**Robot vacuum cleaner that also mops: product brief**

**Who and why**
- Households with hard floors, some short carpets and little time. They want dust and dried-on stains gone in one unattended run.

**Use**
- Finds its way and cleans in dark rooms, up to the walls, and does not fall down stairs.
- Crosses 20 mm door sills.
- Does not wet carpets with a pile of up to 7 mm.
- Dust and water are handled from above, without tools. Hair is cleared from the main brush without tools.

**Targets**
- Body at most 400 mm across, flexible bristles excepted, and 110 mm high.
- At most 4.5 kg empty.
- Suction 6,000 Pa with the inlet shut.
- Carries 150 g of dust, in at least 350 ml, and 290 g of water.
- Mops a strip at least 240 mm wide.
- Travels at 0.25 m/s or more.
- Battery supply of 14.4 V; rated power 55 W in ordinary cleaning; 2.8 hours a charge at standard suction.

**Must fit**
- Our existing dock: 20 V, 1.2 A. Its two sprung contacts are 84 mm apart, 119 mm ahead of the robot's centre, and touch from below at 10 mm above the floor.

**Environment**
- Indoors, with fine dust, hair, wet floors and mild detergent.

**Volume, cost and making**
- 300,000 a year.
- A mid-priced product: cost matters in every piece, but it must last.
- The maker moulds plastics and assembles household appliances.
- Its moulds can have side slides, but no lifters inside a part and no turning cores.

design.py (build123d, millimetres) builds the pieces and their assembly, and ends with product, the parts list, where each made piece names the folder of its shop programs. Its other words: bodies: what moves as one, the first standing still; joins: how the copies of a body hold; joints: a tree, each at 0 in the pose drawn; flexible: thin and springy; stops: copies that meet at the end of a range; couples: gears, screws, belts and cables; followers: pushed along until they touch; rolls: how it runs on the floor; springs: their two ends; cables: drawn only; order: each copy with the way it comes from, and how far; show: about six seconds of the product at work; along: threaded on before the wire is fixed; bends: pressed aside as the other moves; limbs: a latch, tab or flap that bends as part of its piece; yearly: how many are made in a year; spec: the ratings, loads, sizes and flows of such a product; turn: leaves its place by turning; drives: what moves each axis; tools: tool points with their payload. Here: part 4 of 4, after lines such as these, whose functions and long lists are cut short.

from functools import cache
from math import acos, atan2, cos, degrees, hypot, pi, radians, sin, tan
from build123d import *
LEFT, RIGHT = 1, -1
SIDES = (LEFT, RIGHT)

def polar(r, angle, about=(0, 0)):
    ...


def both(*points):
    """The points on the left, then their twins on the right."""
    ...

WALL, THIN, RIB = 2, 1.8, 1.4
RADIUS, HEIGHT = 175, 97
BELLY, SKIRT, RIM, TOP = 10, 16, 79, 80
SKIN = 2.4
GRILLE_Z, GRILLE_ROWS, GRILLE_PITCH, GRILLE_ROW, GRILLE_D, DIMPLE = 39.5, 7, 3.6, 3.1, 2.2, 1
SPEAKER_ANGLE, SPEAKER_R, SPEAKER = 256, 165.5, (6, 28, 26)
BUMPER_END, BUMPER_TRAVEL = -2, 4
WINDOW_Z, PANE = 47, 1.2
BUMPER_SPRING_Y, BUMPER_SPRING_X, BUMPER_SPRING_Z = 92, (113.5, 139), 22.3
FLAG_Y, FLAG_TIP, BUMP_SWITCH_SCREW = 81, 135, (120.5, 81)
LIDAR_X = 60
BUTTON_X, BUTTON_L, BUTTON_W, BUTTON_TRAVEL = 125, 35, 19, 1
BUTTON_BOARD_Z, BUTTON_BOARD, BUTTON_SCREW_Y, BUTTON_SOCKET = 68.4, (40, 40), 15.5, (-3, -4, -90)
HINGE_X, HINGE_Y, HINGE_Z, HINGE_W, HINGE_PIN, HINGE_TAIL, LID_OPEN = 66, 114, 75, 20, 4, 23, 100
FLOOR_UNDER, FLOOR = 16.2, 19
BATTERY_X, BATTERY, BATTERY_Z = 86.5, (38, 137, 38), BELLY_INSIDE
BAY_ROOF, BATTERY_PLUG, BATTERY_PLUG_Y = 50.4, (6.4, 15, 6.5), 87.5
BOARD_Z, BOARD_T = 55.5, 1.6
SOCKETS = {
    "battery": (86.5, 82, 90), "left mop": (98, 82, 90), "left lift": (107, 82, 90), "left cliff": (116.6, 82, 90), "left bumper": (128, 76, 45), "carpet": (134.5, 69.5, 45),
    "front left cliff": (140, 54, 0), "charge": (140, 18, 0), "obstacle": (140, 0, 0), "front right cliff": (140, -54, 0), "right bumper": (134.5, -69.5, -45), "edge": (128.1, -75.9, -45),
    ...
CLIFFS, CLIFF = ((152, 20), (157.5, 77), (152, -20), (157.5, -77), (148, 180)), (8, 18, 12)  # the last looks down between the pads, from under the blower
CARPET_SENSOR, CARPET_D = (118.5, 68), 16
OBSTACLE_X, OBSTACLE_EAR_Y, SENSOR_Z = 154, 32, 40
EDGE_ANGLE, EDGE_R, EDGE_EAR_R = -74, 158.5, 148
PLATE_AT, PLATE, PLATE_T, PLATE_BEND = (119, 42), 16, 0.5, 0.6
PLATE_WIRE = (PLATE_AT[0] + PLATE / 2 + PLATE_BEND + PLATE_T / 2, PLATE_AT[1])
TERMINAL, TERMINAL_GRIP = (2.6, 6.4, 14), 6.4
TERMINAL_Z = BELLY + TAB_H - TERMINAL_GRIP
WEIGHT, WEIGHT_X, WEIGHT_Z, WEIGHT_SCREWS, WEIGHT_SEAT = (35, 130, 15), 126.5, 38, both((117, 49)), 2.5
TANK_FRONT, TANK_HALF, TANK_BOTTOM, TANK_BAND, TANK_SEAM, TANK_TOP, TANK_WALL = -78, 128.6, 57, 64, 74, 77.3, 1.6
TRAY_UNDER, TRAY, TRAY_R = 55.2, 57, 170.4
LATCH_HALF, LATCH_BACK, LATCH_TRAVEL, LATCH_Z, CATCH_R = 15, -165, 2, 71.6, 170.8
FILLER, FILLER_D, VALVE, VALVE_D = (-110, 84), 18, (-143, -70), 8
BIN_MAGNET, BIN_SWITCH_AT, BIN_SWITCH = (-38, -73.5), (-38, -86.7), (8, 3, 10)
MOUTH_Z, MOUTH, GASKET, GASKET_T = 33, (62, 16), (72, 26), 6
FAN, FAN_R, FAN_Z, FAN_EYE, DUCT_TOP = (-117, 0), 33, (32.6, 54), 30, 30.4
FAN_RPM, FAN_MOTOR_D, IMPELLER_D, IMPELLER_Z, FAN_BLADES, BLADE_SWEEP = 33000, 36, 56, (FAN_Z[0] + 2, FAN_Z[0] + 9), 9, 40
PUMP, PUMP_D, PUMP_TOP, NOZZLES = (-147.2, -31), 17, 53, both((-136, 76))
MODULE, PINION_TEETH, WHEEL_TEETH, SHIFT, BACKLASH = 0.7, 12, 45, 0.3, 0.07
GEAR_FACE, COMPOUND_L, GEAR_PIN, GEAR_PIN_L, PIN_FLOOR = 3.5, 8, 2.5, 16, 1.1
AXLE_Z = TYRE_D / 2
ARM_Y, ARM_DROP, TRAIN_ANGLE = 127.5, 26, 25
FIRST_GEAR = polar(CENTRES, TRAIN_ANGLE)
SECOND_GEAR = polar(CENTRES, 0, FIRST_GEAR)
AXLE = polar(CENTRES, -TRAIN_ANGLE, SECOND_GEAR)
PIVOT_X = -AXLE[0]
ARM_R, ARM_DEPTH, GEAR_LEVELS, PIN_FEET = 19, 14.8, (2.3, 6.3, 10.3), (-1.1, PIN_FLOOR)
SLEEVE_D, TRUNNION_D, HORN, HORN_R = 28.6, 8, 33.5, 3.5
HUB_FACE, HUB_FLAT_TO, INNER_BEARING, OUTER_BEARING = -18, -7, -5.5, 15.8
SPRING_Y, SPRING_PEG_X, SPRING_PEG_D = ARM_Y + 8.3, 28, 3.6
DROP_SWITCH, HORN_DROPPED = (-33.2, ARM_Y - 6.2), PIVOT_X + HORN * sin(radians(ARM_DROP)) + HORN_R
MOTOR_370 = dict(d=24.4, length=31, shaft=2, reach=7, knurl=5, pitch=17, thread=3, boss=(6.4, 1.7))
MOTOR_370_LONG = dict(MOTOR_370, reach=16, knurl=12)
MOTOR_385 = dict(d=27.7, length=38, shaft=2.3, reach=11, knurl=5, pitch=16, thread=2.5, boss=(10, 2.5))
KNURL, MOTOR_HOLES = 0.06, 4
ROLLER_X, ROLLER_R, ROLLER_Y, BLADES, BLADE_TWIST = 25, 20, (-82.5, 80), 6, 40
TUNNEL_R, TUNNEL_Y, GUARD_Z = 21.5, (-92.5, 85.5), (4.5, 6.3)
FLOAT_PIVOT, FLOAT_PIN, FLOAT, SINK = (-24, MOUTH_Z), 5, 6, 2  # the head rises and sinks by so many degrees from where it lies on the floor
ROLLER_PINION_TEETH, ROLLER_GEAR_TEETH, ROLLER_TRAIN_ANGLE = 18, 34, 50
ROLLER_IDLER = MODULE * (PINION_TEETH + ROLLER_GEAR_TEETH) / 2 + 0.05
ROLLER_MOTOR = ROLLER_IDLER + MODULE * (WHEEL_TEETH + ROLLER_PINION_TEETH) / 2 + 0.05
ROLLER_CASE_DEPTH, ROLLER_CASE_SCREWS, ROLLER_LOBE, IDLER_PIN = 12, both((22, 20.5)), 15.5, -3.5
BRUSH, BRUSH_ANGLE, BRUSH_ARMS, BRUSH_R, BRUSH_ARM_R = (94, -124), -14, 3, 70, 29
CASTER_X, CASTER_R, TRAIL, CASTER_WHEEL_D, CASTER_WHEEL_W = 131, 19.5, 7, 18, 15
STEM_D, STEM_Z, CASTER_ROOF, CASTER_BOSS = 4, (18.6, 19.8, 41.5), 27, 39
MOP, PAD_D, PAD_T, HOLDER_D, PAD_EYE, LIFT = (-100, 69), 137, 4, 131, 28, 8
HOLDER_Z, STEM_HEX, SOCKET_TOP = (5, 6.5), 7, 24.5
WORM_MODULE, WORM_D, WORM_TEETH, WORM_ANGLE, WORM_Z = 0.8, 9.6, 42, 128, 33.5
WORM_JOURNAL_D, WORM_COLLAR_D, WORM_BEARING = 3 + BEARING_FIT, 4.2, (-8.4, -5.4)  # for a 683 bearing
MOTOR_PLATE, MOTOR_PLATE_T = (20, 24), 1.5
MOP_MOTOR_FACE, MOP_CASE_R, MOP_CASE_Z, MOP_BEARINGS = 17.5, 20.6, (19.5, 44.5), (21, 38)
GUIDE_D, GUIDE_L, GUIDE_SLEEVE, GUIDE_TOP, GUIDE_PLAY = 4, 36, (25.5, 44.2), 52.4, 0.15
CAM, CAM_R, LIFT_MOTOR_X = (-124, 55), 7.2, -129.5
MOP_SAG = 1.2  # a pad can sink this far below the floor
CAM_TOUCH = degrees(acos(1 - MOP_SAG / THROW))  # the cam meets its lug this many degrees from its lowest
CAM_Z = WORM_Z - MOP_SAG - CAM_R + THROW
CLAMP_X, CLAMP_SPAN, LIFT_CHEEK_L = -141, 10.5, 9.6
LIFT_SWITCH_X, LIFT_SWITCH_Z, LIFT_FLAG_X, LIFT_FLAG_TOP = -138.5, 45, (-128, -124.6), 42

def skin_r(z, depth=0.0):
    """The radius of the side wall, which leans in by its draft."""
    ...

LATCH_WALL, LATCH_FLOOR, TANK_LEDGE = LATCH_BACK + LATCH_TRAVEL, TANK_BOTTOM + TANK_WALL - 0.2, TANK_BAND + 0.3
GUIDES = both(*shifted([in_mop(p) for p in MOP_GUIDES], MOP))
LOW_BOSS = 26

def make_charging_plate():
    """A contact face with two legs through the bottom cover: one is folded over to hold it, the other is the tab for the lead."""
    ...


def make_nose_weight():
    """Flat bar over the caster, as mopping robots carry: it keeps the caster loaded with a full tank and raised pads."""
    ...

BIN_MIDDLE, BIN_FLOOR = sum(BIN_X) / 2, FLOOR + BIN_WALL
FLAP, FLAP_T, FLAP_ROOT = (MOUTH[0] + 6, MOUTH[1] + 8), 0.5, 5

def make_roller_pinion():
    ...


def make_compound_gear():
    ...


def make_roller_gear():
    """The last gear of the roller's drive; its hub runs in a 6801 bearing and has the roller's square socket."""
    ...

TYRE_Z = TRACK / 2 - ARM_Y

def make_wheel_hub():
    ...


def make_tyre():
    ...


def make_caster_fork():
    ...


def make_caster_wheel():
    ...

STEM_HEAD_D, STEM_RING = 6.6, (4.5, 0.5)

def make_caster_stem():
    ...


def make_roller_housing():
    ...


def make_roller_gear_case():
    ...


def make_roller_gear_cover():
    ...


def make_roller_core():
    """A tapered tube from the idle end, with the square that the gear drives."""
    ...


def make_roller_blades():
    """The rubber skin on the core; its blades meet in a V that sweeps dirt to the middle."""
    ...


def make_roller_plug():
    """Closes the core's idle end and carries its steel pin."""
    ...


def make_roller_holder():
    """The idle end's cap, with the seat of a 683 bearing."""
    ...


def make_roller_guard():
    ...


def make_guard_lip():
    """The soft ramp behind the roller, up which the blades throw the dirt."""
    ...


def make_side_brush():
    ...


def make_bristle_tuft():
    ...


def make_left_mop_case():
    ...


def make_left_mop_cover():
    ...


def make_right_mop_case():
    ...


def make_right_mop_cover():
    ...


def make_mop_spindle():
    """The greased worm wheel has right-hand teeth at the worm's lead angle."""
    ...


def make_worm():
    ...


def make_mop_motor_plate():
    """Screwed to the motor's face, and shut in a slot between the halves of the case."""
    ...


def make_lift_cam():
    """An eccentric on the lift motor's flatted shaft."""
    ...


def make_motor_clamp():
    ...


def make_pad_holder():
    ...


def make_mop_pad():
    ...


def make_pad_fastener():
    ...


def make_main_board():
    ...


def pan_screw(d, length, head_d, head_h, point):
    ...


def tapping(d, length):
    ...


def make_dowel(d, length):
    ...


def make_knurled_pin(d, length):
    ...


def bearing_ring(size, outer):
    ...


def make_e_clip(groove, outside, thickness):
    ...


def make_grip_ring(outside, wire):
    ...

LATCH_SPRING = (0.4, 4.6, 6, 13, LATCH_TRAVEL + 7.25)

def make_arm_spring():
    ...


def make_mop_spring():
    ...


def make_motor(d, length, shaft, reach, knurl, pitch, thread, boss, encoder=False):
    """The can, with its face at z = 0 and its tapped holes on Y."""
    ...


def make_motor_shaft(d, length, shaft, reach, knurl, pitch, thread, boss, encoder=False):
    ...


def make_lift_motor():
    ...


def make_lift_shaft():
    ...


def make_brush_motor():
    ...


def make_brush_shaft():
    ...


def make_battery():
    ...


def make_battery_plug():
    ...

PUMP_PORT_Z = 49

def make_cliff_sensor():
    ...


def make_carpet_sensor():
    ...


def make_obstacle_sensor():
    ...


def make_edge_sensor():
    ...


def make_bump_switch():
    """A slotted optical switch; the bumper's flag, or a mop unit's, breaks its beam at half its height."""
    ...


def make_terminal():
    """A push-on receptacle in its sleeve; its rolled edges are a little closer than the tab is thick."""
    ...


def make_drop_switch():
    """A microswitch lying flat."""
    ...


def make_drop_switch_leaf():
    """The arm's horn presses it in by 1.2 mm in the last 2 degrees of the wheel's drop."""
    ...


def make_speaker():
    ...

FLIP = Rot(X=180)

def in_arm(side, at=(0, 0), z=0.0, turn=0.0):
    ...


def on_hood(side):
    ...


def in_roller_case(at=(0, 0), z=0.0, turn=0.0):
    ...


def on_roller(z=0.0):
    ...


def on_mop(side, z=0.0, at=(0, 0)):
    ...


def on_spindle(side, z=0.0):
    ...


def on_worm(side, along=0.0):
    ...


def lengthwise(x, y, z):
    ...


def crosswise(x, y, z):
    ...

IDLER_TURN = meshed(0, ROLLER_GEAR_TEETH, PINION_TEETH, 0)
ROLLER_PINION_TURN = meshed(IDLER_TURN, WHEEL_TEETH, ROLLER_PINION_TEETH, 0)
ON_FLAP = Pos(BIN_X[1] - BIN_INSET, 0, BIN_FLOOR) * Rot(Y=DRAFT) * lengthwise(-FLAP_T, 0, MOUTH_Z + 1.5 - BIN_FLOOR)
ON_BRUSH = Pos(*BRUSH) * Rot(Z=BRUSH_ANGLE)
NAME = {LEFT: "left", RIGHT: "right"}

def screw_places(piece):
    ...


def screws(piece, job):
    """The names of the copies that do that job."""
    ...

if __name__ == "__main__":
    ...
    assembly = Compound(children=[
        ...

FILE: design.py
        *[in_arm(side, AXLE, OUTER_BEARING) * bearing_ring("684", False) for side in SIDES],  # Cover bearing inner ring
        *[in_arm(side, AXLE, OUTER_BEARING) * bearing_ring("684", True) for side in SIDES],  # Cover bearing outer ring
        *[in_arm(side, AXLE, HUB_FACE - 0.75) * make_e_clip(4, 9, 0.7) for side in SIDES],  # Hub clip
        *[in_arm(side, AXLE, OUTER_BEARING + 4.05) * make_e_clip(3.2, 7, 0.6) for side in SIDES],  # Small clip
        *[in_arm(side, AXLE) * make_wheel_hub() for side in SIDES],  # Wheel hub
        *[in_arm(side, AXLE, TYRE_Z) * make_tyre() for side in SIDES],  # Tyre
        *[lengthwise(PIVOT_X + SPRING_PEG_D / 2, side * SPRING_Y, AXLE_Z + HORN) * make_arm_spring() for side in SIDES],  # Arm spring
        *[on_hood(side) * make_drop_switch() for side in SIDES],  # Drop switch
        *[on_hood(side) * make_drop_switch_leaf() for side in SIDES],  # Drop switch leaf
        Pos(CASTER_X, 0) * make_caster_fork(),  # Caster fork-1
        Pos(CASTER_X, 0) * make_caster_stem(),  # Caster stem-1
        Pos(CASTER_X, 0, CASTER_BOSS + STEM_RING[1] / 2) * make_grip_ring(*STEM_RING),  # Caster ring-1
        crosswise(CASTER_X - TRAIL, 0, CASTER_WHEEL_D / 2) * make_caster_wheel(),  # Caster wheel-1
        crosswise(CASTER_X - TRAIL, 14, CASTER_WHEEL_D / 2) * make_knurled_pin(3, 28),  # Caster pin-1
        Pos() * make_roller_housing(),  # Roller housing-1
        Pos() * make_roller_guard(),  # Roller guard-1
        Pos() * make_guard_lip(),  # Guard lip-1
        in_roller_case() * make_roller_gear_case(),  # Roller gear case-1
        in_roller_case() * make_roller_gear_cover(),  # Roller gear cover-1
        in_roller_case((ROLLER_MOTOR, 0)) * make_motor(**MOTOR_385),  # Roller motor-1
        in_roller_case((ROLLER_MOTOR, 0)) * make_motor_shaft(**MOTOR_385),  # Roller motor shaft-1
        in_roller_case((ROLLER_MOTOR, 0), GEAR_LEVELS[1] + 0.3, ROLLER_PINION_TURN) * make_roller_pinion(),  # Roller pinion-1
        in_roller_case((ROLLER_IDLER, 0), GEAR_LEVELS[0] + COMPOUND_L, IDLER_TURN) * FLIP * make_compound_gear(),  # Compound gear-3
        in_roller_case((ROLLER_IDLER, 0), IDLER_PIN) * make_dowel(GEAR_PIN, GEAR_PIN_L),  # Gear pin-5
        in_roller_case(z=GEAR_LEVELS[0]) * make_roller_gear(),  # Roller gear-1
        *[on_mop(side, MOP_BEARINGS[0]) * bearing_ring("6801", False) for side in SIDES],  # Thin bearing inner ring
        *[on_mop(side, MOP_BEARINGS[0]) * bearing_ring("6801", True) for side in SIDES],  # Thin bearing outer ring
        in_roller_case(z=-3.7) * bearing_ring("6801", False),  # Thin bearing inner ring-3
        in_roller_case(z=-3.7) * bearing_ring("6801", True),  # Thin bearing outer ring-3
        on_roller() * make_roller_core(),  # Roller core-1
        on_roller() * make_roller_blades(),  # Roller blades-1
        on_roller() * make_roller_plug(),  # Roller plug-1
        on_roller(-6) * make_dowel(3, 14),  # Roller pin-1
        on_roller(-5.2) * bearing_ring("683", False),  # Idle bearing inner ring-1
        on_roller(-5.2) * bearing_ring("683", True),  # Idle bearing outer ring-1
        on_roller() * make_roller_holder(),  # Roller holder-1
        Pos(*BRUSH) * make_brush_motor(),  # Brush motor-1
        ON_BRUSH * make_brush_shaft(),  # Brush shaft-1
        ON_BRUSH * make_side_brush(),  # Side brush-1
        *[ON_BRUSH * Rot(Z=k * 360 / BRUSH_ARMS) * make_bristle_tuft() for k in range(BRUSH_ARMS)],  # Bristle tuft
        Pos(*BRUSH, 7.6) * FLIP * pan_screw(3, 8, 5.6, 2.4, 0.36),  # Brush screw-1
        on_mop(LEFT) * make_left_mop_case(),  # Left mop case-1
        on_mop(RIGHT) * make_right_mop_case(),  # Right mop case-1
        on_mop(LEFT) * make_left_mop_cover(),  # Left mop cover-1
        on_mop(RIGHT) * make_right_mop_cover(),  # Right mop cover-1
        *[on_worm(side, MOP_MOTOR_FACE) * FLIP * make_motor(**MOTOR_370_LONG) for side in SIDES],  # Mop motor
        *[on_worm(side, MOP_MOTOR_FACE) * FLIP * make_motor_shaft(**MOTOR_370_LONG) for side in SIDES],  # Mop motor shaft
        *[on_worm(side) * make_worm() for side in SIDES],  # Worm
        *[on_worm(side, WORM_BEARING[0]) * bearing_ring("683", False) for side in SIDES],  # Worm bearing inner ring
        *[on_worm(side, WORM_BEARING[0]) * bearing_ring("683", True) for side in SIDES],  # Worm bearing outer ring
        *[on_worm(side, MOP_MOTOR_FACE - MOTOR_PLATE_T) * make_mop_motor_plate() for side in SIDES],  # Mop motor plate
        *[on_spindle(side) * make_mop_spindle() for side in SIDES],  # Mop spindle
        *[on_mop(side, MOP_BEARINGS[1]) * bearing_ring("688", False) for side in SIDES],  # Top bearing inner ring
        *[on_mop(side, MOP_BEARINGS[1]) * bearing_ring("688", True) for side in SIDES],  # Top bearing outer ring
        *[on_mop(side, SOCKET_TOP) * make_dowel(6, 3) for side in SIDES],  # Magnet
        Pos(*BIN_MAGNET, BIN_FLOOR) * make_dowel(6, 3),  # Magnet-3
        *[on_spindle(side) * make_pad_holder() for side in SIDES],  # Pad holder
        *[on_spindle(side) * make_pad_fastener() for side in SIDES],  # Pad fastener
        *[on_spindle(side) * make_mop_pad() for side in SIDES],  # Mop pad
        *[Pos(*at, FLOOR) * make_dowel(GUIDE_D, GUIDE_L) for at in GUIDES],  # Guide pin
        *[Pos(*at, WORM_Z + THIN) * make_mop_spring() for at in GUIDES],  # Mop spring
        *[lengthwise(LIFT_MOTOR_X, side * CAM[1], CAM_Z) * make_lift_motor() for side in SIDES],  # Lift motor
        *[lengthwise(LIFT_MOTOR_X, side * CAM[1], CAM_Z) * Rot(Z=CAM_TOUCH) * make_lift_shaft() for side in SIDES],  # Lift shaft
        *[lengthwise(*at, CAM_Z) * Rot(Z=CAM_TOUCH) * make_lift_cam() for at in both(CAM)],  # Lift cam
        *[Pos(CLAMP_X, side * CAM[1], CAM_Z + 5) * make_motor_clamp() for side in SIDES],  # Motor clamp
        *[Pos(LIFT_SWITCH_X, side * CAM[1], LIFT_SWITCH_Z) * FLIP * Pos(-BUMP_SWITCH_SCREW[0], 0, -LOW_BOSS - WALL) * make_bump_switch() for side in SIDES],  # Lift switch
        Pos(BATTERY_X, 0, BATTERY_Z) * make_battery(),  # Battery-1
        Pos(BATTERY_X, BATTERY_PLUG_Y, BATTERY_Z) * make_battery_plug(),  # Battery plug-1
        Pos(0, 0, BOARD_Z) * make_main_board(),  # Main board-1
        *[Pos(*at, BELLY) * make_charging_plate() for at in both(PLATE_AT)],  # Charging plate
        *[Pos(*at, TERMINAL_Z) * make_terminal() for at in both(PLATE_WIRE)],  # Terminal
        Pos(Z=WEIGHT_Z) * make_nose_weight(),  # Nose weight-1
        *[Pos(*polar(r, a), FLOOR) * Rot(Z=a) * make_cliff_sensor() for r, a in CLIFFS],  # Cliff sensor
        Pos(*CARPET_SENSOR, FLOOR) * make_carpet_sensor(),  # Carpet sensor-1
        Pos(OBSTACLE_X, 0, SENSOR_Z) * make_obstacle_sensor(),  # Obstacle sensor-1
        Rot(Z=EDGE_ANGLE) * Pos(EDGE_R, 0, SENSOR_Z) * make_edge_sensor(),  # Edge sensor-1
        *[Pos(0, side * FLAG_Y) * make_bump_switch() for side in SIDES],  # Bump switch
        Rot(Z=SPEAKER_ANGLE) * Pos(SPEAKER_R, 0, GRILLE_Z) * make_speaker(),  # Speaker-1
        *[place * tapping(2.9, 9.5) for place in screw_places("Long screw")],  # Long screw
        *[place * tapping(2.9, 6.5) for place in screw_places("Holder screw")],  # Holder screw
        *[place * tapping(2.2, 6.5) for place in screw_places("Small screw")],  # Small screw
        *[place * tapping(2.2, 13) for place in screw_places("Switch screw")],  # Switch screw
        *[place * pan_screw(3, 5, 5.6, 2.4, 0.36) for place in screw_places("Wheel motor screw")],  # Wheel motor screw
        *[place * pan_screw(3, 5, 5.6, 2.4, 0.36) for place in screw_places("Mop motor screw")],  # Mop motor screw
        *[place * pan_screw(4, 10, 8, 3.1, 0.5) for place in screw_places("Weight screw")],  # Weight screw
        *[place * pan_screw(2.5, 5, 5, 2.1, 0.3) for place in screw_places("Roller motor screw")],  # Roller motor screw
    ])


# The product


X, Y, Z = (1, 0, 0), (0, 1, 0), (0, 0, 1)
BACK, RIGHTWARD, BELOW = (-1, 0, 0), (0, -1, 0), (0, 0, -1)
BLACK, GLOSS, GREY, SMOKE, ORANGE = "#232325 plastic", "#0c0c0e plastic", "#303033 plastic", "#45454c plastic", "#f0481a plastic"


def made(material, finish, *names, **more):
    return {name: {"folder": name.lower().replace(" ", "_"), "material": material, "finish": finish, **more} for name in names}


def unit(what, finish, material, more=None, **grams):
    """A bought unit; its pieces are named with their masses."""
    return {name.replace("_", " "): {"bought": what, "finish": finish, "material": material, "grams": mass, **(more or {})} for name, mass in grams.items()}


def motor(what, name, size, can, shaft):
    holes = [{"male": False, "d": size["thread"], "pitch": 0.5 if size["thread"] == 3 else 0.45, "from": (*at, 0), "to": (*at, -MOTOR_HOLES)} for at in both((0, size["pitch"] / 2))]
    return {**unit(what, "zinc steel", "steel", {"threads": holes}, **{name: can}), **unit(what, "steel", "steel", **{f"{name} shaft": shaft})}


def point(place):
    return [round(v, 3) for v in place.position]


def way(place):
    """The direction of a place's own Z."""
    return [round(v, 4) for v in Plane(place).z_dir]


def hinge(name, on, at, axis, **more):
    return {"name": name, "type": "hinge", "on": on, "moves": name, "at": at, "axis": axis, **more}


def slide(name, on, at, axis, low, high, **more):
    return {"name": name, "type": "slide", "on": on, "moves": name, "at": at, "axis": axis, "range": [low, high], **more}


def put(copies, source=Z, travel=90, **more):
    return {"put": [copies] if isinstance(copies, str) else copies, "from": source, "travel": travel, **more}


def first(copy):
    return {"put": [copy]}


def group(name, *steps):
    return {"group": name, "steps": list(steps)}


def numbered(piece, *numbers):
    return [f"{piece}-{k}" for k in numbers]


def rings(bearing, k):
    return [f"{bearing} inner ring-{k}", f"{bearing} outer ring-{k}"]


def wheel_module(side):
    """Bodies, joints, joins and steps of one wheel on its sprung arm."""
    k, s, ratio = 1 + (side == RIGHT), NAME[side], -WHEEL_TEETH / PINION_TEETH
    case, cover, hood = (f"{s.title()} {name}-1" for name in ("arm case", "arm cover", "wheel hood"))
    arm, wheel, out, inward = f"{s} arm", f"{s} wheel", (0, side, 0), (0, -side, 0)
    stages = (f"{s} second gear", f"{s} first gear", f"{s} wheel motor")
    gears = (f"Axle gear-{k}", f"Second gear-{k}", f"Compound gear-{k}", f"Wheel pinion-{k}")
    hub_rings, cover_rings, pins = rings("Hub bearing", k), rings("Cover bearing", k), numbered("Gear pin", k, k + 2)
    peg = (PIVOT_X + SPRING_PEG_D / 2, side * SPRING_Y, AXLE_Z + HORN)
    return {
        "bodies": {arm: [case, cover, f"Wheel motor-{k}", *pins, hub_rings[1], cover_rings[1], *screws("Small screw", arm), *screws("Wheel motor screw", s)],
                   wheel: [f"Wheel hub-{k}", f"Tyre-{k}", f"Axle-{k}", gears[0], hub_rings[0], cover_rings[0], f"Hub clip-{k}", f"Small clip-{k}"],
                   stages[0]: [gears[1]], stages[1]: [gears[2]], stages[2]: [f"Wheel motor shaft-{k}", gears[3]]},
        "joints": [hinge(arm, "frame", point(in_arm(side)), Y, range=[0, ARM_DROP], lifted=True),
                   *(hinge(name, arm, point(in_arm(side, at)), Y) for name, at in zip((wheel, *stages), (AXLE, SECOND_GEAR, FIRST_GEAR, (0, 0))))],
        "couples": [{"follows": stage, "drive": before, "ratio": ratio, "between": [gears[n + 1], gears[n]]} for n, (stage, before) in enumerate(zip(stages, (wheel, *stages)))],
        "stops": [{"joint": arm, "at": at, "between": [case, hood]} for at in (0, ARM_DROP)],
        "springs": [{"copy": f"Arm spring-{k}", "from": [arm, peg], "to": ["frame", (SPRING_PEG_X - SPRING_PEG_D / 2, *peg[1:])]}],
        "joins": [[a, b, "press"] for a, b in ((gears[3], f"Wheel motor shaft-{k}"), (gears[0], f"Axle-{k}"), (f"Wheel hub-{k}", f"Axle-{k}"), (f"Tyre-{k}", f"Wheel hub-{k}"), (hub_rings[1], case), (cover_rings[1], cover),
                                               (hub_rings[0], f"Axle-{k}"), (cover_rings[0], f"Axle-{k}"), (pins[0], case), (pins[1], case))],
        # 370 motor, 5.5 mN m at 4,600 rpm and 20 at its current limit, through 52.7:1 at 73%
        "drives": [{"joint": wheel, "by": [f"Wheel motor-{k}", f"Wheel motor shaft-{k}"], "rated": 0.2, "peak": 0.75, "speed": 500}],
        "order": [group(f"{s} tyre", first(f"Wheel hub-{k}"), put(f"Tyre-{k}", out, 30)),
                  group(arm, first(case), put(hub_rings, inward, 15), put(pins, out, 25), put([f"Wheel motor-{k}", f"Wheel motor shaft-{k}"], inward, 20),
                        put(screws("Wheel motor screw", s), out, 25), put(gears[3], out, 25), put(gears[2], out, 25), put(gears[1], out, 25), put(f"Axle-{k}", inward, 50),
                        put(gears[0], out, 25), put(cover, out, 25), put(screws("Small screw", arm), out, 15), put(cover_rings, out, 15), put(f"Small clip-{k}", BACK, 15),
                        put(f"@{s} tyre", inward, 30), {"put": [f"Hub clip-{k}"], "path": [(-8, 0, 0), (0, -side * 10, 0)]}),
                  put(f"@{arm}"), put(hood), put([f"Drop switch-{k}", f"Drop switch leaf-{k}"]), put(f"Arm spring-{k}")],
    }

def mop_unit(side):
    """Bodies, joints, joins and steps of one pad with its drive and its lift."""
    k, s = 1 + (side == RIGHT), NAME[side]
    case, cover, spindle, holder = f"{s.title()} mop case-1", f"{s.title()} mop cover-1", f"Mop spindle-{k}", f"Pad holder-{k}"
    lift, pad, worm, cam = f"{s} mop lift", f"{s} mop", f"{s} mop motor", f"{s} lift cam"
    low, high, guides = rings("Thin bearing", k), rings("Top bearing", k), (2 * k - 1, 2 * k)
    keeper, along, tip, plate = screws("Holder screw", s)[0], way(on_worm(side)), rings("Worm bearing", k), f"Mop motor plate-{k}"
    against = [-v for v in along]
    return {
        "bodies": {lift: [case, cover, f"Mop motor-{k}", plate, low[1], high[1], tip[1], *screws("Small screw", pad), *screws("Mop motor screw", s)],
                   pad: [spindle, low[0], high[0], f"Magnet-{k}", holder, keeper, f"Pad fastener-{k}", f"Mop pad-{k}"],
                   worm: [f"Mop motor shaft-{k}", f"Worm-{k}", tip[0]], cam: [f"Lift shaft-{k}", f"Lift cam-{k}"]},
        "joints": [slide(lift, "frame", point(on_mop(side, WORM_Z)), Z, -MOP_SAG, LIFT), hinge(pad, lift, point(on_mop(side, WORM_Z)), Z), hinge(worm, lift, point(on_worm(side)), along),
                   hinge(cam, "frame", (CAM[0], side * CAM[1], CAM_Z), X, range=[-CAM_TOUCH, 180 - CAM_TOUCH])],  # it turns up until the flag trips the lift switch, and a timed half turn back leaves the pad on the floor
        "couples": [{"follows": worm, "drive": pad, "ratio": -side * WORM_TEETH, "between": [f"Worm-{k}", spindle]}],
        "followers": [{"joint": lift, "between": [cover, f"Lift cam-{k}"], "toward": -1}],
        "springs": [{"copy": f"Mop spring-{n}", "from": [lift, (*GUIDES[n - 1], WORM_Z + THIN)], "to": ["frame", (*GUIDES[n - 1], TRAY_UNDER)]} for n in guides],
        "joins": [*([a, b, "press"] for a, b in ((f"Worm-{k}", f"Mop motor shaft-{k}"), (tip[0], f"Worm-{k}"), (low[0], spindle), (high[0], spindle), (low[1], case), (high[1], cover),
                                                 (f"Lift cam-{k}", f"Lift shaft-{k}"), *((pin, "Chassis-1") for pin in numbered("Guide pin", *guides)))),
                  [f"Magnet-{k}", spindle, "glue"], [keeper, f"Magnet-{k}", "magnet"], [f"Pad fastener-{k}", holder, "glue"],
                  [f"Mop pad-{k}", f"Pad fastener-{k}", "sew"]],  # the pad holds by hook and loop and peels off for washing
        # 370 motor, 6 mN m at 7,600 rpm and 18 at its current limit, through a 42:1 worm at 50%; N20 gearmotor of 298:1
        "drives": [{"joint": pad, "by": [f"Mop motor-{k}", f"Mop motor shaft-{k}"], "rated": 0.12, "peak": 0.38, "speed": 1080},
                   {"joint": cam, "by": [f"Lift motor-{k}", f"Lift shaft-{k}"], "rated": 0.08, "peak": 0.25, "speed": 240}],
        "order": [put(numbered("Guide pin", *guides)),
                  group(cam, {"put": [f"Lift motor-{k}", f"Lift shaft-{k}"]}, put(f"Lift cam-{k}", X, 15)), put(f"@{cam}"), put(f"Motor clamp-{k}"),
                  group(worm, {"put": [f"Mop motor-{k}", f"Mop motor shaft-{k}"]}, put(plate, against, 25), put(screws("Mop motor screw", s), against, 25), put(f"Worm-{k}", against, 25),
                        put(tip, against, 10)),
                  group(lift, first(case), put(low, Z, 25), put(spindle, Z, 45), put(f"Magnet-{k}", BELOW, 25),
                        {"put": [f"@{worm}"], "from": Z, "travel": 30}, put(high, Z, 20), put(cover, Z, 30), put(screws("Small screw", pad), Z, 20)),
                  put(f"@{lift}"), put(numbered("Mop spring", *guides))],
        "last": [group(pad, first(holder), put(keeper, Z, 15), put(f"Pad fastener-{k}", BELOW, 10), put(f"Mop pad-{k}", BELOW, 10)), put(f"@{pad}", BELOW, 30)],
    }


WHEELS, MOPS = [wheel_module(side) for side in SIDES], [mop_unit(side) for side in SIDES]


def listed(key, modules=WHEELS + MOPS):
    return [item for module in modules for item in module.get(key, [])]


ROLLER_RINGS, IDLE_RINGS, TUFTS = rings("Thin bearing", 3), rings("Idle bearing", 1), numbered("Bristle tuft", 1, 2, 3)

def lead(d, finish, *corners, end="frame"):
    """A cable along straight runs between corners, each turned at four diameters' radius where the runs allow."""
    corners = [Vector(c) for c in corners]
    runs = [b - a for a, b in zip(corners, corners[1:])]
    through = [(corners[0], runs[0])]
    for k, (corner, before, after) in enumerate(zip(corners[1:], runs, runs[1:])):
        room = min(before.length * (0.9 if k == 0 else 0.48), after.length * (0.9 if k == len(runs) - 2 else 0.48))
        back = min(max(4 * d * tan(radians(before.get_angle(after)) / 2), 2), room)
        through += [(corner - before.normalized() * back, before), (corner + after.normalized() * back, after)]
    points = [["frame", at, run] for at, run in through] + [[end, corners[-1], runs[-1]]]
    if end != "frame":
        del points[-3:-1]
    return {"d": d, "finish": finish, "through": [[body, [round(v, 2) for v in at], [round(v, 3) for v in run.normalized()]] for body, at, run in points]}


PLUG_Z = BOARD_Z + BOARD_T + 2.2
RED, YELLOW, WHITE, DARK, HOSE = "red plastic", "yellow plastic", "white plastic", "black rubber", "clear"


def pair(width, finish, *corners, end="frame"):
    """A live wire and its black return side by side."""  # a loom's signal wires, its plugs and its ties are not drawn
    corners = [Vector(c) for c in corners]
    runs = [(b - a).normalized() for a, b in zip(corners, corners[1:])]
    aside = [runs[0].cross(Vector(Z)).normalized()]
    offsets = [aside[0]]
    for before, after in zip(runs, runs[1:]):
        offsets.append(aside[-1] - before * (aside[-1].dot(before + after) / before.dot(before + after)))
        aside.append(offsets[-1] - after * offsets[-1].dot(after))
    d = round(0.55 * width, 1)
    return [lead(d, colour, *(at + offset * (side * 0.52 * d) for at, offset in zip(corners, offsets + aside[-1:])), end=end) for side, colour in zip(SIDES, (finish, DARK))]


def from_socket(name, out, aside=0.0, deep=1):
    """The first two corners of a lead: in the socket's mouth, and straight before it."""
    x, y, angle = SOCKETS[name]
    at = polar(aside, angle + 90, (x, y))
    return (*polar(-deep, angle, at), PLUG_Z), (*polar(out, angle, at), PLUG_Z)


def side_leads(side):
    s = NAME[side]

    def here(*corners):
        return [(x, side * y, z) for x, y, z in corners]

    lane = abs(SOCKETS[f"{s} wheel"][1])
    to_lift = (89, 130, 63.5), (51, 130, 63), (37, 149.5, 67.5), (-72, 149.5, 67.5), (-90, 142, 58), (-104, 134.5, 50), (-122, 118.3, 50)
    return [
        *pair(2.4, RED, *from_socket(f"{s} wheel", 6, side * 2), *here((34, 33 if side == LEFT else lane, 57), (1, 33 if side == LEFT else lane, 57), (1, 88, 57), (-46, 88, 57), (-47.6, 90, 40.5)), end=f"{s} arm"),
        *pair(1.4, YELLOW, *from_socket(f"{s} wheel", 6, -side * 2), *here((34, 36.5 if side == LEFT else lane + 3, 60), (4, 36.5 if side == LEFT else lane + 3, 60), (4, 93, 60), (DROP_SWITCH[0], 93, 67), (DROP_SWITCH[0], DROP_SWITCH[1] - 6.4, 67))),
        *pair(1.8, RED, *from_socket(f"{s} mop", 18), *here((86, 127, 60), (50, 127, 62), (35, 147, 67.5), (-73, 147, 67.5), (-91, 137, 56), (-108, 129.5, 52), (-108, 127.6, 33.8)), end=f"{s} mop lift"),
        *pair(1.6, YELLOW, *from_socket(f"{s} lift", 16, side), *here(*to_lift, (-141, 96, 48), (-150, 79, 37), (-154.8, 64, 31), (-154.4, 56, 31))),
        *pair(1.4, WHITE, *from_socket(f"{s} lift", 14, -side), *here(*((x, y, z + 1.2) for x, y, z in to_lift), (-141.3, 96.2, 49.3), (-142.5, 87, 48), (-131, 78, 52), (-131, 60, 52))),
        *pair(1.4, WHITE, *from_socket(f"{s} cliff", 9), *here((92, 124, 55), (72, 128, 55), (55, 127, 55), (47, 134, 36), (46, 147, 36), (36.5, 153, 36), (35.4, 153.5, 31))),
        *pair(1.4, WHITE, *from_socket(f"front {s} cliff", 7), *here((145, 52, 31))),
        *pair(1.4, WHITE, *from_socket(f"{s} bumper", 8), *here((133, 81, 42), (127, 81, 36), (127, 81, 28))),
        lead(1.4, RED if side == LEFT else DARK, *from_socket("charge", 6, side), (146, 18 + side, 46),
             *here((146, 38.5, 46), (146, 38.5, 30), (135, 38.5, 23), (120, 36, 22), (113, 30, 28), (114, 38, 35.5), (*PLATE_WIRE, 35.5), (*PLATE_WIRE, TERMINAL_Z + TERMINAL[2]))),
    ]


# Rails: the pack gives 14.4 V (12 to 16.8) at 10 A (5 A a cell; its protection trips at 15) through a 10 A socket and fuse F1, and is charged with 1.2 A from the plates (20 V) by U3.
#   The main switch Q4 feeds all the rest. The power key or the dock turns it on, the processor holds it, and a long press lets it go; then only the charger stays on the pack.
#   All drives at their rated load with full suction take 5.6 A (6.7 at 12 V), and 8.9 A with both wheels and the roller at their limits as well. The processor reads the pack's current
#   at the shunt amplifier U9 and slows the blower above 8 A. The 2.8 hours are those of standard suction, at 26 W.
#   5 V 3 A from the converter U1: lidar, obstacle and edge sensors, pump, amplifier. 3.3 V 0.8 A from the regulator U2: mapping computer, processor, gyroscope, encoders, switches.
# Motors, each on a DRV8870 bridge that limits its current by a shunt, and on the lead of its socket: wheels U10 and U11 (1.1 A), mops U12 and U13 (1.5 A), lifts U14 and U15 (0.6 A),
#   roller U16 (2 A), side brush U17 (0.6 A). The wheels have encoders; at each other shunt the processor sees a jam and stops that motor.
#   The blower takes 14.4 V 2.8 A, a speed command and gives a speed signal; the pump is switched by Q1; the speaker hangs on U7.
# Inputs of the processor U4: wheel encoders, drop switches and bin switch (wheel leads), lift switches (lift leads), five cliff sensors (the rear one on the pump's lead), two bumper switches, carpet sensor, pack thermistor,
#   two keys and the edge sensor. The lidar and the obstacle sensor talk to the mapping computer A1, which has the Wi-Fi, and that to U4.
#   The processor stops all bridges on the power key or a drop switch; there is no other stop button.
#   In reverse it drives straight, at 0.1 m/s at most, and brakes at 0.5 m/s2 when the rear cliff sensor or an outer front one loses the floor.
# The leads to the deck and to the bottom cover lie in loops, so that they are plugged with these held open. The hoses are stretched over their barbs and drawn end-on
# Cables and hoses
CABLES = [
    *side_leads(LEFT), *side_leads(RIGHT),
    *pair(3.4, RED, *from_socket("battery", 20.5, deep=7), (BATTERY_X, 102.5, 16), (BATTERY_X, BATTERY_PLUG_Y + BATTERY_PLUG[1] / 2, 16)),
    *pair(3.4, RED, (BATTERY_X, BATTERY_PLUG_Y - BATTERY_PLUG[1] / 2, 14.2), (BATTERY_X, BATTERY[1] / 2, 14.2)),
    *pair(2, RED, *from_socket("roller", 12), (47, 18, 56), (45, 30, 52), (43.2, 46, 54.5), end="roller housing"),
    *pair(2.2, RED, *from_socket("fan", 6), (36, 29, 54), (-2.5, 29, 54), (-2.5, 92, 53), (-72, 92, 51.5), (-84, 60, 51.5), (-100, 26, 52.6), (-106, 13, 53.4)),
    *pair(1.6, RED, *from_socket("pump", 6), (36, -56, 54), (-2.5, -56, 54), (-2.5, -92, 53), (-72, -92, 51.5), (-84, -60, 51.5), (-100, -36, 52.6), (-126, -36, 52.6), (-132, -35, 46), (PUMP[0] + 7.5, PUMP[1] - 2, 44)),
    *pair(1.4, WHITE, *from_socket("pump", 6, 2.5), (36, -58.5, 54), (0, -58.5, 54), (0, -94.5, 53), (-69, -94.5, 54), (-81.8, -59, 53.5), (-98.7, -33.5, 53), (-135, -16, 52), (-150.5, 8, 52),
          (-150.5, 8, FLOOR + CLIFF[2])),
    *pair(1.6, RED, *from_socket("side brush", 8), (60, -92, 57), (72, -100, 57), (72, -100, 50.5)),
    *pair(1.4, RED, *from_socket("speaker", 14), (83, -127, 57.5), (48, -127, 57.5), (35, -146, 70.5), (-22, -146, 70.5), (-39, -157, 66), (-39, -157, 50), (-39.3, -157.7, 46)),
    *pair(1.4, WHITE, *from_socket("edge", 8), (128, -94, 59), (98, -98, 63), (78, -136, 62), (68, -146, 62), (46, -151.5, 62), (46, -151.5, 56)),
    *pair(1.4, WHITE, *from_socket("carpet", 7), (138, 72, 48), (*CARPET_SENSOR, 42), (*CARPET_SENSOR, 30)),
    *pair(1.4, WHITE, *from_socket("obstacle", 14), (OBSTACLE_X, 0, 54)),
    *pair(1.6, WHITE, *from_socket("lidar", 9), (104, -14, 63), (104, -72, 68), (93, -72, 68), (95, -40, 68), (100, -20, 66), (101, 0, 66), (96.5, 0, 66)),
    *pair(1.4, WHITE, *from_socket("buttons", 9), (130, -37, 66), (130, -76, 66), (114, -76, 66.3), (114, -30, 66.3), (122, -18, 66.3), (BUTTON_X + BUTTON_SOCKET[0], BUTTON_SOCKET[1], 66.3)),
    *pair(1.4, WHITE, *from_socket("right wheel", 6, 7), (40, -50, 63), (-4, -50, 63), (-4, BIN_SWITCH_AT[1], 63), (*BIN_SWITCH_AT, 63), (*BIN_SWITCH_AT, FLOOR + BIN_SWITCH[2])),
    lead(3, HOSE, (VALVE[0], VALVE[1] + 8, PUMP_PORT_Z), (VALVE[0], VALVE[1] + 12, PUMP_PORT_Z), (PUMP[0] + 3, PUMP[1] - 16, PUMP_PORT_Z), (PUMP[0] + 3, PUMP[1] - 12, PUMP_PORT_Z)),
    lead(3, HOSE, (PUMP[0] - 2, PUMP[1] - 12, 43), (PUMP[0] - 2, -60, 43), (*NOZZLES[1], 43), (*NOZZLES[1], 25)),
    lead(3, HOSE, (PUMP[0] - 2, PUMP[1] + 12, 43), (PUMP[0] - 2, -15, 43), (-153.5, -5, 44), (-153.5, 8, 53), (-153.5, 40, 53), (-150, 60, 43), (*NOZZLES[0], 43), (*NOZZLES[0], 25)),
]

product = {
    "name": "Robot vacuum and mop",
    "yearly": 300000,
    "pieces": {
        **made("ABS", BLACK, "Rear shell", "Bumper", "Bumper strip", "Lid", "Front cover", "Bottom cover", "Fan duct", "Roller housing", "Roller guard", "Wheel hub", "Motor clamp"),
        **made("PC-ABS", BLACK, "Chassis", "Deck", "Turret guard", "Left wheel hood", "Right wheel hood"),
        **made("ABS", GREY, "Pad holder", "Roller gear case", "Roller gear cover"),
        **made("ABS", ORANGE, "Roller core"),
        **made("PC", "clear", "Bin", "Bin lid"),
        **made("ABS", SMOKE, "Tank", "Tank top"),
        **made("ABS", GREY, "Tank latch"),
        **made("PC", GLOSS, "Front window", "Side window"),
        **made("PC", GREY, "Button cap", "Lid hinge"),
        **made("PA6-GF30", GREY, "Left arm case", "Right arm case", "Left arm cover", "Right arm cover", "Left mop case", "Right mop case", "Left mop cover", "Right mop cover"),
        **made("PA6", BLACK, "Caster fork", "Caster wheel", "Side brush", "Roller holder"),
        **made("PA6", "#e6dfc8 plastic", "Compound gear", "Mop spindle"),
        **made("sintered steel", "steel", "Axle gear"),
        **made("galvanised steel DX51D", "zinc steel", "Mop motor plate"),
        **made("mild steel S235", "zinc steel", "Nose weight", threads=[{"male": False, "d": 4, "pitch": 0.7, "from": (*at, 0), "to": (*at, WEIGHT[2])} for at in WEIGHT_SCREWS]),
        **made("acetal (POM)", "white plastic", "Wheel pinion", "Roller pinion", "Second gear", "Roller gear", "Lift cam", "Roller plug"),
        **made("TPE", "black rubber", "Tyre", "Guard lip"),
        **made("TPE", ORANGE, "Roller blades"),
        **made("silicone", "grey plastic", "Keypad", "Tank plug"),
        **made("foam", "black rubber", "Mouth gasket", "Fan gasket", "Filter seal", "Bin seal", "Exhaust foam"),
        **made("rubber", "black rubber", "Bin flap"),
        **made("fabric", "#c9c9c9 fabric", "Mop pad"),
        **made("aluminium 5052-H32", "#55565a anodised aluminium", "Turret disc"),
        **made("brass C260", "nickel", "Charging plate", set=True),
        **made("brass C360", "brass", "Worm"),
        **made("cold-heading steel C10C", "blackened steel", "Axle"),
        **made("cold-heading steel C10C", "zinc steel", "Caster stem"),
        **made("spring steel", "steel", "Arm spring", "Bumper spring"),
        **made("stainless steel 304", "stainless steel", "Mop spring", "Latch spring"),
        **made("FR4", "green plastic", "Main board", "Button board"),
        **motor("370 DC motor 12 V 3 W with Hall encoder, knurled shaft", "Wheel motor", MOTOR_370, 61, 4),
        **motor("370 DC motor 12 V 5 W, long knurled shaft", "Mop motor", MOTOR_370_LONG, 53, 1.2),
        **motor("385 DC motor 14.4 V 9 W, knurled shaft", "Roller motor", MOTOR_385, 80, 1.6),
        **unit("N20 gear motor 12 V 298:1", "zinc steel", "steel", Lift_motor=10, Lift_shaft=1),
        **unit("side brush gear motor 12 V 2 W 40:1", "#d8d8d2 plastic", "plastic", Brush_motor=68),
        **unit("side brush gear motor 12 V 2 W 40:1", "white plastic", "plastic", {"threads": [{"male": False, "d": 3, "pitch": 0.5, "from": (0, 0, 9.6), "to": (0, 0, 17)}]}, Brush_shaft=4),
        **unit(f"blower with brushless motor and driver, 14.4 V 40 W, 6000 Pa at {FAN_RPM} rpm", GREY, "plastic", Blower=150, Impeller=35),
        **unit("triangulation lidar 5 V 2 W with belt motor", GLOSS, "plastic", Lidar=105, Lidar_lens=0.4),
        **unit("triangulation lidar 5 V 2 W with belt motor", ORANGE, "plastic", Lidar_head=60),
        **unit("Li-ion battery 4S2P 18650, 14.4 V 5200 mAh, 10 A, with 15 A protection board and thermistor", "#2a6fd0 plastic", "plastic", Battery=405),
        **unit("diaphragm water pump 5 V 1 W with twin outlet", "#d8d8d2 plastic", "plastic", Pump=24),
        **unit("barbed elbow 3 mm with valve probe and screw ear", "white plastic", "acetal (POM)", Water_inlet=1),
        **unit("silicone slit valve, grommet for an 8 mm hole", "grey plastic", "silicone", Tank_valve=0.2),
        **unit("pleated filter panel E11, 80 x 50 x 9", "white plastic", "paper", Filter=12),
        **unit("infrared cliff sensor 3.3 V", SMOKE, "plastic", Cliff_sensor=3),
        **unit("ultrasonic carpet sensor 3.3 V 300 kHz", GLOSS, "plastic", Carpet_sensor=4),
        **unit("line-laser obstacle sensor 5 V with camera and dock receiver", GLOSS, "plastic", Obstacle_sensor=18),
        **unit("laser edge sensor 5 V", GLOSS, "plastic", Edge_sensor=6),
        **unit("slotted optical switch 3.3 V", GLOSS, "plastic", Bump_switch=1.5),
        **unit("slotted optical switch 3.3 V with screw ear", GLOSS, "plastic", Lift_switch=1.5),
        **unit("cased Hall switch 3.3 V, 3 mT", GLOSS, "plastic", Bin_switch=0.5),
        **unit("push-on receptacle 4.8 x 0.5, DIN 46247, with sleeve", "clear", "brass", Terminal=0.5),
        **unit("subminiature microswitch with leaf, 30 V 0.1 A", GLOSS, "plastic", Drop_switch=1),
        **unit("subminiature microswitch with leaf, 30 V 0.1 A", "stainless steel", "stainless steel", {"flexible": True}, Drop_switch_leaf=0.05),
        **unit("box speaker 8 ohm 1 W", GLOSS, "plastic", Speaker=8),
        **unit("stainless pin 3 x 28, one end knurled", "stainless steel", "stainless steel", Caster_pin=1.6),
        **unit("grip ring for a 4 mm caster stem, 4.5 x 0.5", "stainless steel", "stainless steel", {"flexible": True}, Caster_ring=0.02),
        **unit("wire-to-wire plug and socket, 3 poles, 15 A", "white plastic", "plastic", Battery_plug=1),
        **unit("nylon bristle tuft", GLOSS, "nylon", {"flexible": True}, Bristle_tuft=0.2),
        **unit("hook and loop ring, hook side self-adhesive", GREY, "fabric", Pad_fastener=3),
        **{f"{name} {part} ring": {"bought": f"BEARING {size}"} for part in ("inner", "outer")
           for name, size in (("Hub bearing", 686), ("Cover bearing", 684), ("Thin bearing", 6801), ("Top bearing", 688), ("Idle bearing", 683), ("Worm bearing", 683))},
        # The machine screws are bought with a locking patch; the side brush is driven by its hexagon, not by its screw
        **{name: {"bought": size} for name, size in (("Gear pin", "ISO2338 2.5x16"), ("Roller pin", "ISO2338 3x14"), ("Guide pin", "ISO2338 4x36"),
                                                     ("Hub clip", "DIN6799 4"), ("Small clip", "DIN6799 3.2"), ("Magnet", "MAGNET 6x3"), ("Long screw", "TAPPING 2.9x9.5"),
                                                     ("Holder screw", "TAPPING 2.9x6.5"), ("Small screw", "TAPPING 2.2x6.5"), ("Switch screw", "TAPPING 2.2x13"),
                                                     ("Wheel motor screw", "ISO7045 M3x5"), ("Roller motor screw", "ISO7045 M2.5x5"), ("Brush screw", "ISO7045 M3x8"),
                                                     ("Mop motor screw", "ISO7045 M3x5"), ("Weight screw", "ISO7045 M4x10"), ("Inlet ring", "ORING 5x1.5"))},
    },
    "bodies": {
        "frame": ["Chassis-1"],
        **{name: copies for module in WHEELS + MOPS for name, copies in module["bodies"].items()},
        "caster": ["Caster fork-1", "Caster stem-1", "Caster ring-1", "Caster pin-1"],
        "caster wheel": ["Caster wheel-1"],
        "roller housing": ["Roller housing-1", "Roller guard-1", "Guard lip-1", "Roller gear case-1", "Roller gear cover-1", "Roller motor-1", "Gear pin-5", "Roller holder-1", "Mouth gasket-1", ROLLER_RINGS[1],
                           IDLE_RINGS[1], *screws("Small screw", "roller cover"), *screws("Small screw", "roller case"), *screws("Roller motor screw", "roller")],
        "roller": ["Roller core-1", "Roller blades-1", "Roller plug-1", "Roller pin-1", "Roller gear-1", ROLLER_RINGS[0], IDLE_RINGS[0]],
        "roller idler": ["Compound gear-3"],
        "roller motor": ["Roller motor shaft-1", "Roller pinion-1"],
        "side brush": ["Brush shaft-1", "Side brush-1", "Brush screw-1", *TUFTS],
        "lidar": ["Lidar head-1", "Lidar lens-1"],
        "fan": ["Impeller-1"],
        "lid": ["Lid-1", "Lid hinge-1", "Lid hinge-2"],
        "bumper": ["Bumper-1", "Bumper strip-1", "Front window-1", "Side window-1"],
        "buttons": ["Button cap-1"],
        "tank": ["Tank-1", "Tank top-1", "Tank plug-1", "Tank valve-1", "Latch spring-1"],
        "tank latch": ["Tank latch-1"],
        "bin": ["Bin-1", "Bin lid-1", "Bin seal-1", "Magnet-3", "Filter-1", "Filter seal-1", "Bin flap-1"],
    },
    "joints": [
        *listed("joints"),
        hinge("caster", "frame", (CASTER_X, 0, CASTER_ROOF), Z),
        hinge("caster wheel", "caster", (CASTER_X - TRAIL, 0, CASTER_WHEEL_D / 2), Y),
        hinge("roller housing", "frame", (FLOAT_PIVOT[0], 0, FLOAT_PIVOT[1]), RIGHTWARD, range=[-SINK, FLOAT], lifted=True, holds_by="load"),  # its weight presses the blades on the floor
        *(hinge(name, "roller housing", point(in_roller_case((along, 0))), Y) for name, along in (("roller", 0), ("roller idler", ROLLER_IDLER), ("roller motor", ROLLER_MOTOR))),
        hinge("side brush", "frame", (*BRUSH, FLOOR), Z),
        hinge("lidar", "frame", (LIDAR_X, 0, TOP), Z),
        hinge("fan", "frame", (*FAN, FAN_Z[0]), Z),
        hinge("lid", "frame", (HINGE_X, 0, HINGE_Z), Y, range=[0, LID_OPEN], holds_by="hand"),  # its weight keeps it shut, and open past centre
        slide("bumper", "frame", (RADIUS, 0, WINDOW_Z), BACK, 0, BUMPER_TRAVEL),  # it also yaws by a degree on its two pegs and trips one switch alone
        slide("buttons", "frame", (BUTTON_X, 0, TOP), BELOW, 0, BUTTON_TRAVEL),  # it rocks, so that each end works its own key
        slide("tank", "frame", (-120, 0, TANK_BOTTOM), Z, 0, 30, comes_out=True, holds_by="hand", after={"lid": LID_OPEN, "tank latch": LATCH_TRAVEL}),
        slide("tank latch", "tank", (LATCH_BACK, 0, LATCH_Z), X, 0, LATCH_TRAVEL),
        slide("bin", "frame", (-40, 0, FLOOR), Z, 0, 60, comes_out=True, holds_by="hand", after={"lid": LID_OPEN}),
    ],
    "couples": [
        *listed("couples"),
        {"follows": "roller idler", "drive": "roller", "ratio": -ROLLER_GEAR_TEETH / PINION_TEETH, "between": ["Compound gear-3", "Roller gear-1"]},
        {"follows": "roller motor", "drive": "roller idler", "ratio": -WHEEL_TEETH / ROLLER_PINION_TEETH, "between": ["Roller pinion-1", "Compound gear-3"]},
    ],
    "followers": listed("followers"),
    "stops": [
        *listed("stops"),
        {"joint": "roller housing", "at": -SINK, "between": ["Roller housing-1", "Chassis-1"]},
        {"joint": "roller housing", "at": FLOAT, "between": ["Roller gear cover-1", "Deck-1"]},
        {"joint": "lid", "at": 0, "between": ["Lid-1", "Deck-1"]},
        {"joint": "lid", "at": LID_OPEN, "between": ["Lid hinge-1", "Deck-1"]},
        *({"joint": "bumper", "at": at, "between": ["Bumper strip-1", "Bottom cover-1"]} for at in (0, BUMPER_TRAVEL)),
        {"joint": "buttons", "at": 0, "between": ["Button cap-1", "Front cover-1"]},
        {"joint": "buttons", "at": BUTTON_TRAVEL, "between": ["Button cap-1", "Deck-1"]},
        *({"joint": "tank latch", "at": at, "between": ["Tank latch-1", "Tank-1"]} for at in (0, LATCH_TRAVEL)),
        {"joint": "tank", "at": 0, "between": ["Tank-1", "Deck-1"]},
        {"joint": "bin", "at": 0, "between": ["Bin-1", "Chassis-1"]},
    ],
    "springs": [
        *listed("springs"),
        *({"copy": f"Bumper spring-{k}", **{end: [body, (x, side * BUMPER_SPRING_Y, BUMPER_SPRING_Z)] for end, body, x in zip(("from", "to"), ("frame", "bumper"), BUMPER_SPRING_X)}}
          for k, side in enumerate(SIDES, 1)),
        {"copy": "Latch spring-1", "from": ["tank", (LATCH_WALL, 0, LATCH_Z)], "to": ["tank latch", (LATCH_WALL - LATCH_SPRING[4], 0, LATCH_Z)]},
    ],
    "limbs": [{"name": "bin flap", "of": "Bin flap-1", "box": [(-FLAP[0], -FLAP[1], -1), (FLAP[0], FLAP[1] / 2 - FLAP_ROOT, 1)], "at": point(ON_FLAP * Pos(Y=FLAP[1] / 2 - FLAP_ROOT)), "axis": Y,
               "range": [0, 70]}],
    "bends": [["Keypad-1", "Button cap-1"], ["Mouth gasket-1", "Bin-1"], ["Mouth gasket-2", "Bin-1"], ["Drop switch leaf-1", "Left arm case-1"], ["Drop switch leaf-2", "Right arm case-1"]],
    "joins": [
        *listed("joins"),
        *([a, b, "weld"] for a, b in (("Bumper strip-1", "Bumper-1"), ("Front window-1", "Bumper-1"), ("Side window-1", "Bumper-1"), ("Tank top-1", "Tank-1"), ("Lid hinge-1", "Lid-1"),
                                      ("Lid hinge-2", "Lid-1"))),
        *([a, b, "glue"] for a, b in (("Turret disc-1", "Turret guard-1"), ("Mouth gasket-1", "Roller housing-1"), ("Mouth gasket-2", "Fan duct-1"), ("Fan gasket-1", "Fan duct-1"),
                                      ("Filter seal-1", "Filter-1"), ("Bin flap-1", "Bin-1"), ("Guard lip-1", "Roller guard-1"), ("Bin seal-1", "Bin lid-1"), ("Magnet-3", "Bin-1"),
                                      ("Exhaust foam-1", "Deck-1"))),
        *([copy, "Chassis-1", "glue"] for copy in (*numbered("Cliff sensor", 1, 2, 3, 4, 5), "Carpet sensor-1", "Speaker-1", "Bin switch-1")),
        *([f"Charging plate-{k}", "Bottom cover-1", "stake"] for k in (1, 2)),
        *([f"Terminal-{k}", f"Charging plate-{k}", "press"] for k in (1, 2)),
        *([tuft, "Side brush-1", "press"] for tuft in TUFTS),  # each tuft is driven in with a wire anchor
        *([a, b, "press"] for a, b in (("Tank plug-1", "Tank top-1"),
                                       ("Caster stem-1", "Caster fork-1"), ("Caster pin-1", "Caster fork-1"), ("Gear pin-5", "Roller gear case-1"), (ROLLER_RINGS[1], "Roller gear case-1"),
                                       (ROLLER_RINGS[0], "Roller gear-1"), ("Roller pinion-1", "Roller motor shaft-1"), ("Roller plug-1", "Roller core-1"), ("Roller pin-1", "Roller plug-1"),
                                       (IDLE_RINGS[0], "Roller pin-1"), (IDLE_RINGS[1], "Roller holder-1"))),
        ["Roller blades-1", "Roller core-1", "overmould"],
        ["Roller guard-1", "Roller housing-1", "snap"],
        ["Front cover-1", "Deck-1", "snap"],
        ["Bin lid-1", "Bin-1", "snap"],
        ["Tank valve-1", "Tank-1", "snap"],
    ],
    "drives": [
        *listed("drives"),
        # 385 motor, 9 mN m at 8,500 rpm and 27 at its current limit, through 7.1:1 at 85%
        {"joint": "roller", "by": ["Roller motor-1", "Roller motor shaft-1"], "rated": 0.05, "peak": 0.16, "speed": 7200},
        {"joint": "side brush", "by": ["Brush motor-1", "Brush shaft-1"], "rated": 0.03, "peak": 0.12, "speed": 1080},
        {"joint": "lidar", "by": ["Lidar-1", "Lidar head-1"], "rated": 0.004, "peak": 0.01, "speed": 1800},
        {"joint": "fan", "by": ["Blower-1", "Impeller-1"], "rated": 0.0085, "peak": 0.012, "speed": 6 * FAN_RPM},
    ],
    # With both loads aboard and the pads raised, the centre of mass lies ahead of the axle and the caster stays loaded
    "tools": [{"on": "Bin-1", "at": (-40, 0, 45), "payload_kg": 0.15}, {"on": "Tank-1", "at": (-118, 0, 66), "payload_kg": 0.29}],
    "rolls": {"along": X, "wheels": [["left wheel", "Tyre-1"], ["right wheel", "Tyre-2"], ["caster wheel", "Caster wheel-1"]]},
    "cables": CABLES,
    "order": [
        first("Chassis-1"),
        group("caster", first("Caster fork-1"), put("Caster stem-1", BELOW, 45), put("Caster wheel-1", BELOW, 25), put("Caster pin-1", Y, 35), put("Caster ring-1", Z, 10)),
        put("@caster", BELOW, 40), put("Bin switch-1"),
        group("roller drive", first("Roller gear case-1"), put(ROLLER_RINGS, Y, 25), put("Gear pin-5", Y, 25), put(["Roller motor-1", "Roller motor shaft-1"], RIGHTWARD, 25),
              put(screws("Roller motor screw", "roller"), Y, 25), put("Roller gear-1", Y, 25), put("Compound gear-3", Y, 25), put("Roller pinion-1", Y, 25), put("Roller gear cover-1", Y, 15),
              put(screws("Small screw", "roller cover"), Y, 15)),
        group("roller housing", first("Roller housing-1"), put("@roller drive", Y, 60),
              *({"put": [screw], "path": [(0, -15, 0), out]} for screw, out in zip(screws("Small screw", "roller case"), ((30, 0, 0), (0, 0, 30)))), put("Mouth gasket-1", BACK, 15)),
        put("@roller housing"),
        *listed("order", WHEELS), put(screws("Long screw", "hoods")), put(screws("Switch screw", "switches")),
        put(["Brush motor-1", "Brush shaft-1"]), put(screws("Long screw", "brush motor")),
        group("duct", first("Fan duct-1"), put("Mouth gasket-2", X, 15), put("Fan gasket-1", Z, 30)),
        put("@duct"), put(screws("Long screw", "duct")), put("Cliff sensor-5"), put(["Blower-1", "Impeller-1"]), put(screws("Long screw", "blower")),
        *listed("order", MOPS), put(screws("Long screw", "clamps")), put(numbered("Lift switch", 1, 2)), put(screws("Long screw", "lift switches")),
        put("Water inlet-1"), put(screws("Long screw", "inlet")), put("Inlet ring-1"),
        put([*numbered("Cliff sensor", 1, 2, 3, 4), "Carpet sensor-1", "Speaker-1", "Pump-1", *numbered("Bump switch", 1, 2)]),
        put(["Obstacle sensor-1", "Edge sensor-1"]), put(screws("Long screw", "sensors")), put(numbered("Bumper spring", 1, 2)),
        put("Nose weight-1"), put(screws("Weight screw", "weight"), BELOW, 40), put("Main board-1"), put(screws("Long screw", "board")),
        put("Rear shell-1"), put(screws("Long screw", "shell")),
        group("turret", first("Turret guard-1"), put("Turret disc-1", Z, 10)),
        group("deck", first("Deck-1"), put("Exhaust foam-1", BELOW, 25),
              put("@turret", Z, 20), put(["Lidar-1", "Lidar head-1", "Lidar lens-1"], BELOW, 50),
              put(screws("Long screw", "lidar"), BELOW, 30), put("Keypad-1", BELOW, 30), put("Button board-1", BELOW, 30), put(screws("Small screw", "buttons"), BELOW, 30)),
        put("@deck"), put(screws("Long screw", "deck")),
        group("bumper", first("Bumper-1"), put("Front window-1", X, 15), put("Side window-1", RIGHTWARD, 15), put("Bumper strip-1", BELOW, 20)),
        put("@bumper", X, 190),
        put("Battery-1", BELOW, 50), put("Battery plug-1", BELOW, 20),
        group("belly", first("Bottom cover-1"), put(numbered("Charging plate", 1, 2), BELOW, 15), put(numbered("Terminal", 1, 2), Z, 15)),
        put("@belly", BELOW, 30), put(screws("Long screw", "belly"), BELOW, 30),
        group("roller", first("Roller core-1"), put("Roller blades-1", Y, 180), put("Roller plug-1", RIGHTWARD, 20), put("Roller pin-1", RIGHTWARD, 20), put(IDLE_RINGS, RIGHTWARD, 15),
              put("Roller holder-1", RIGHTWARD, 15)),
        {"put": ["@roller"], "path": [(0, -5.7, 0), (0, 0, -50)]},
        group("guard", first("Roller guard-1"), put("Guard lip-1", BELOW, 10)), put("@guard", BELOW, 30),
        group("side brush", first("Side brush-1"), *(put(tuft, (*polar(1, BRUSH_ANGLE + k * 360 / BRUSH_ARMS), 0), 15) for k, tuft in enumerate(TUFTS))),
        put("@side brush", BELOW, 30), put("Brush screw-1", BELOW, 30),
        *listed("last"),
        group("filter", first("Filter-1"), put("Filter seal-1", BACK, 15)),
        group("bin lid", first("Bin lid-1"), put("Bin seal-1", BELOW, 20)),
        group("bin", first("Bin-1"), put("Magnet-3"), {"put": ["Bin flap-1"], "path": [(-8, 0, 0), (0, 0, 70)]}, put("@filter"), put("@bin lid")), put("@bin"),
        group("tank", first("Tank-1"), put("Tank valve-1", BELOW, 15), group("latch", first("Tank latch-1"), put("Latch spring-1", X, 15)), put("@latch", Z, 30), put("Tank top-1", Z, 20),
              put("Tank plug-1", Z, 15)),
        {"put": ["@tank"], "turn": {"at": (-skin_r(TANK_BAND), 0, TANK_BAND), "axis": RIGHTWARD, "angle": 13}, "path": [(1.4, 0, 0), (0, 0, 40)]},
        group("lid", first("Lid-1"), put(numbered("Lid hinge", 1, 2), BELOW, 20)), put("@lid", Z, 40),
        put("Button cap-1", Z, 30), put("Front cover-1", Z, 40),
    ],
    "show": [
        {"move": {"roll": 220, "left mop": 540, "right mop": -540, "side brush": 540, "roller": 1440, "lidar": 720, "fan": 2880}, "seconds": 2.5, "steady": True},
        {"move": {"roll": 330, "left lift cam": 180 - CAM_TOUCH, "right lift cam": 180 - CAM_TOUCH, "side brush": 810, "roller": 2160, "lidar": 1080, "fan": 4320, "roller housing": 4}, "seconds": 1.2, "steady": True},
        {"move": {"roll": 345, "bumper": BUMPER_TRAVEL, "side brush": 900, "lidar": 1200, "roller housing": 0}, "seconds": 0.4},
        {"move": {"roll": 120, "bumper": 0, "caster": 180, "left lift cam": 0, "right lift cam": 0, "left mop": 720, "right mop": -720, "side brush": 1080, "lidar": 1440}, "seconds": 1.4},
        {"move": {"lid": LID_OPEN}, "seconds": 0.8},
        {"move": {"lid": 0}, "seconds": 0.7},
    ],
    "spec": {"size": [None, 2 * RADIUS, HEIGHT], "grams": 3800, "volts": 14.4, "watts": 55, "run_hours": 2.8,
             "flows": [{"of": "air", "bar": 0.06, "in": (ROLLER_X - TUNNEL_R, 0, MOUTH_Z), "out": (*polar(RADIUS - SKIN - 2, 192), GRILLE_Z), "open": {"bin flap": 70}},
                       {"of": "water", "bar": 0.01, "in": (*FILLER, TANK_BAND), "out": (VALVE[0], VALVE[1] + 7, PUMP_PORT_Z), "bore": 1.4}]},
}
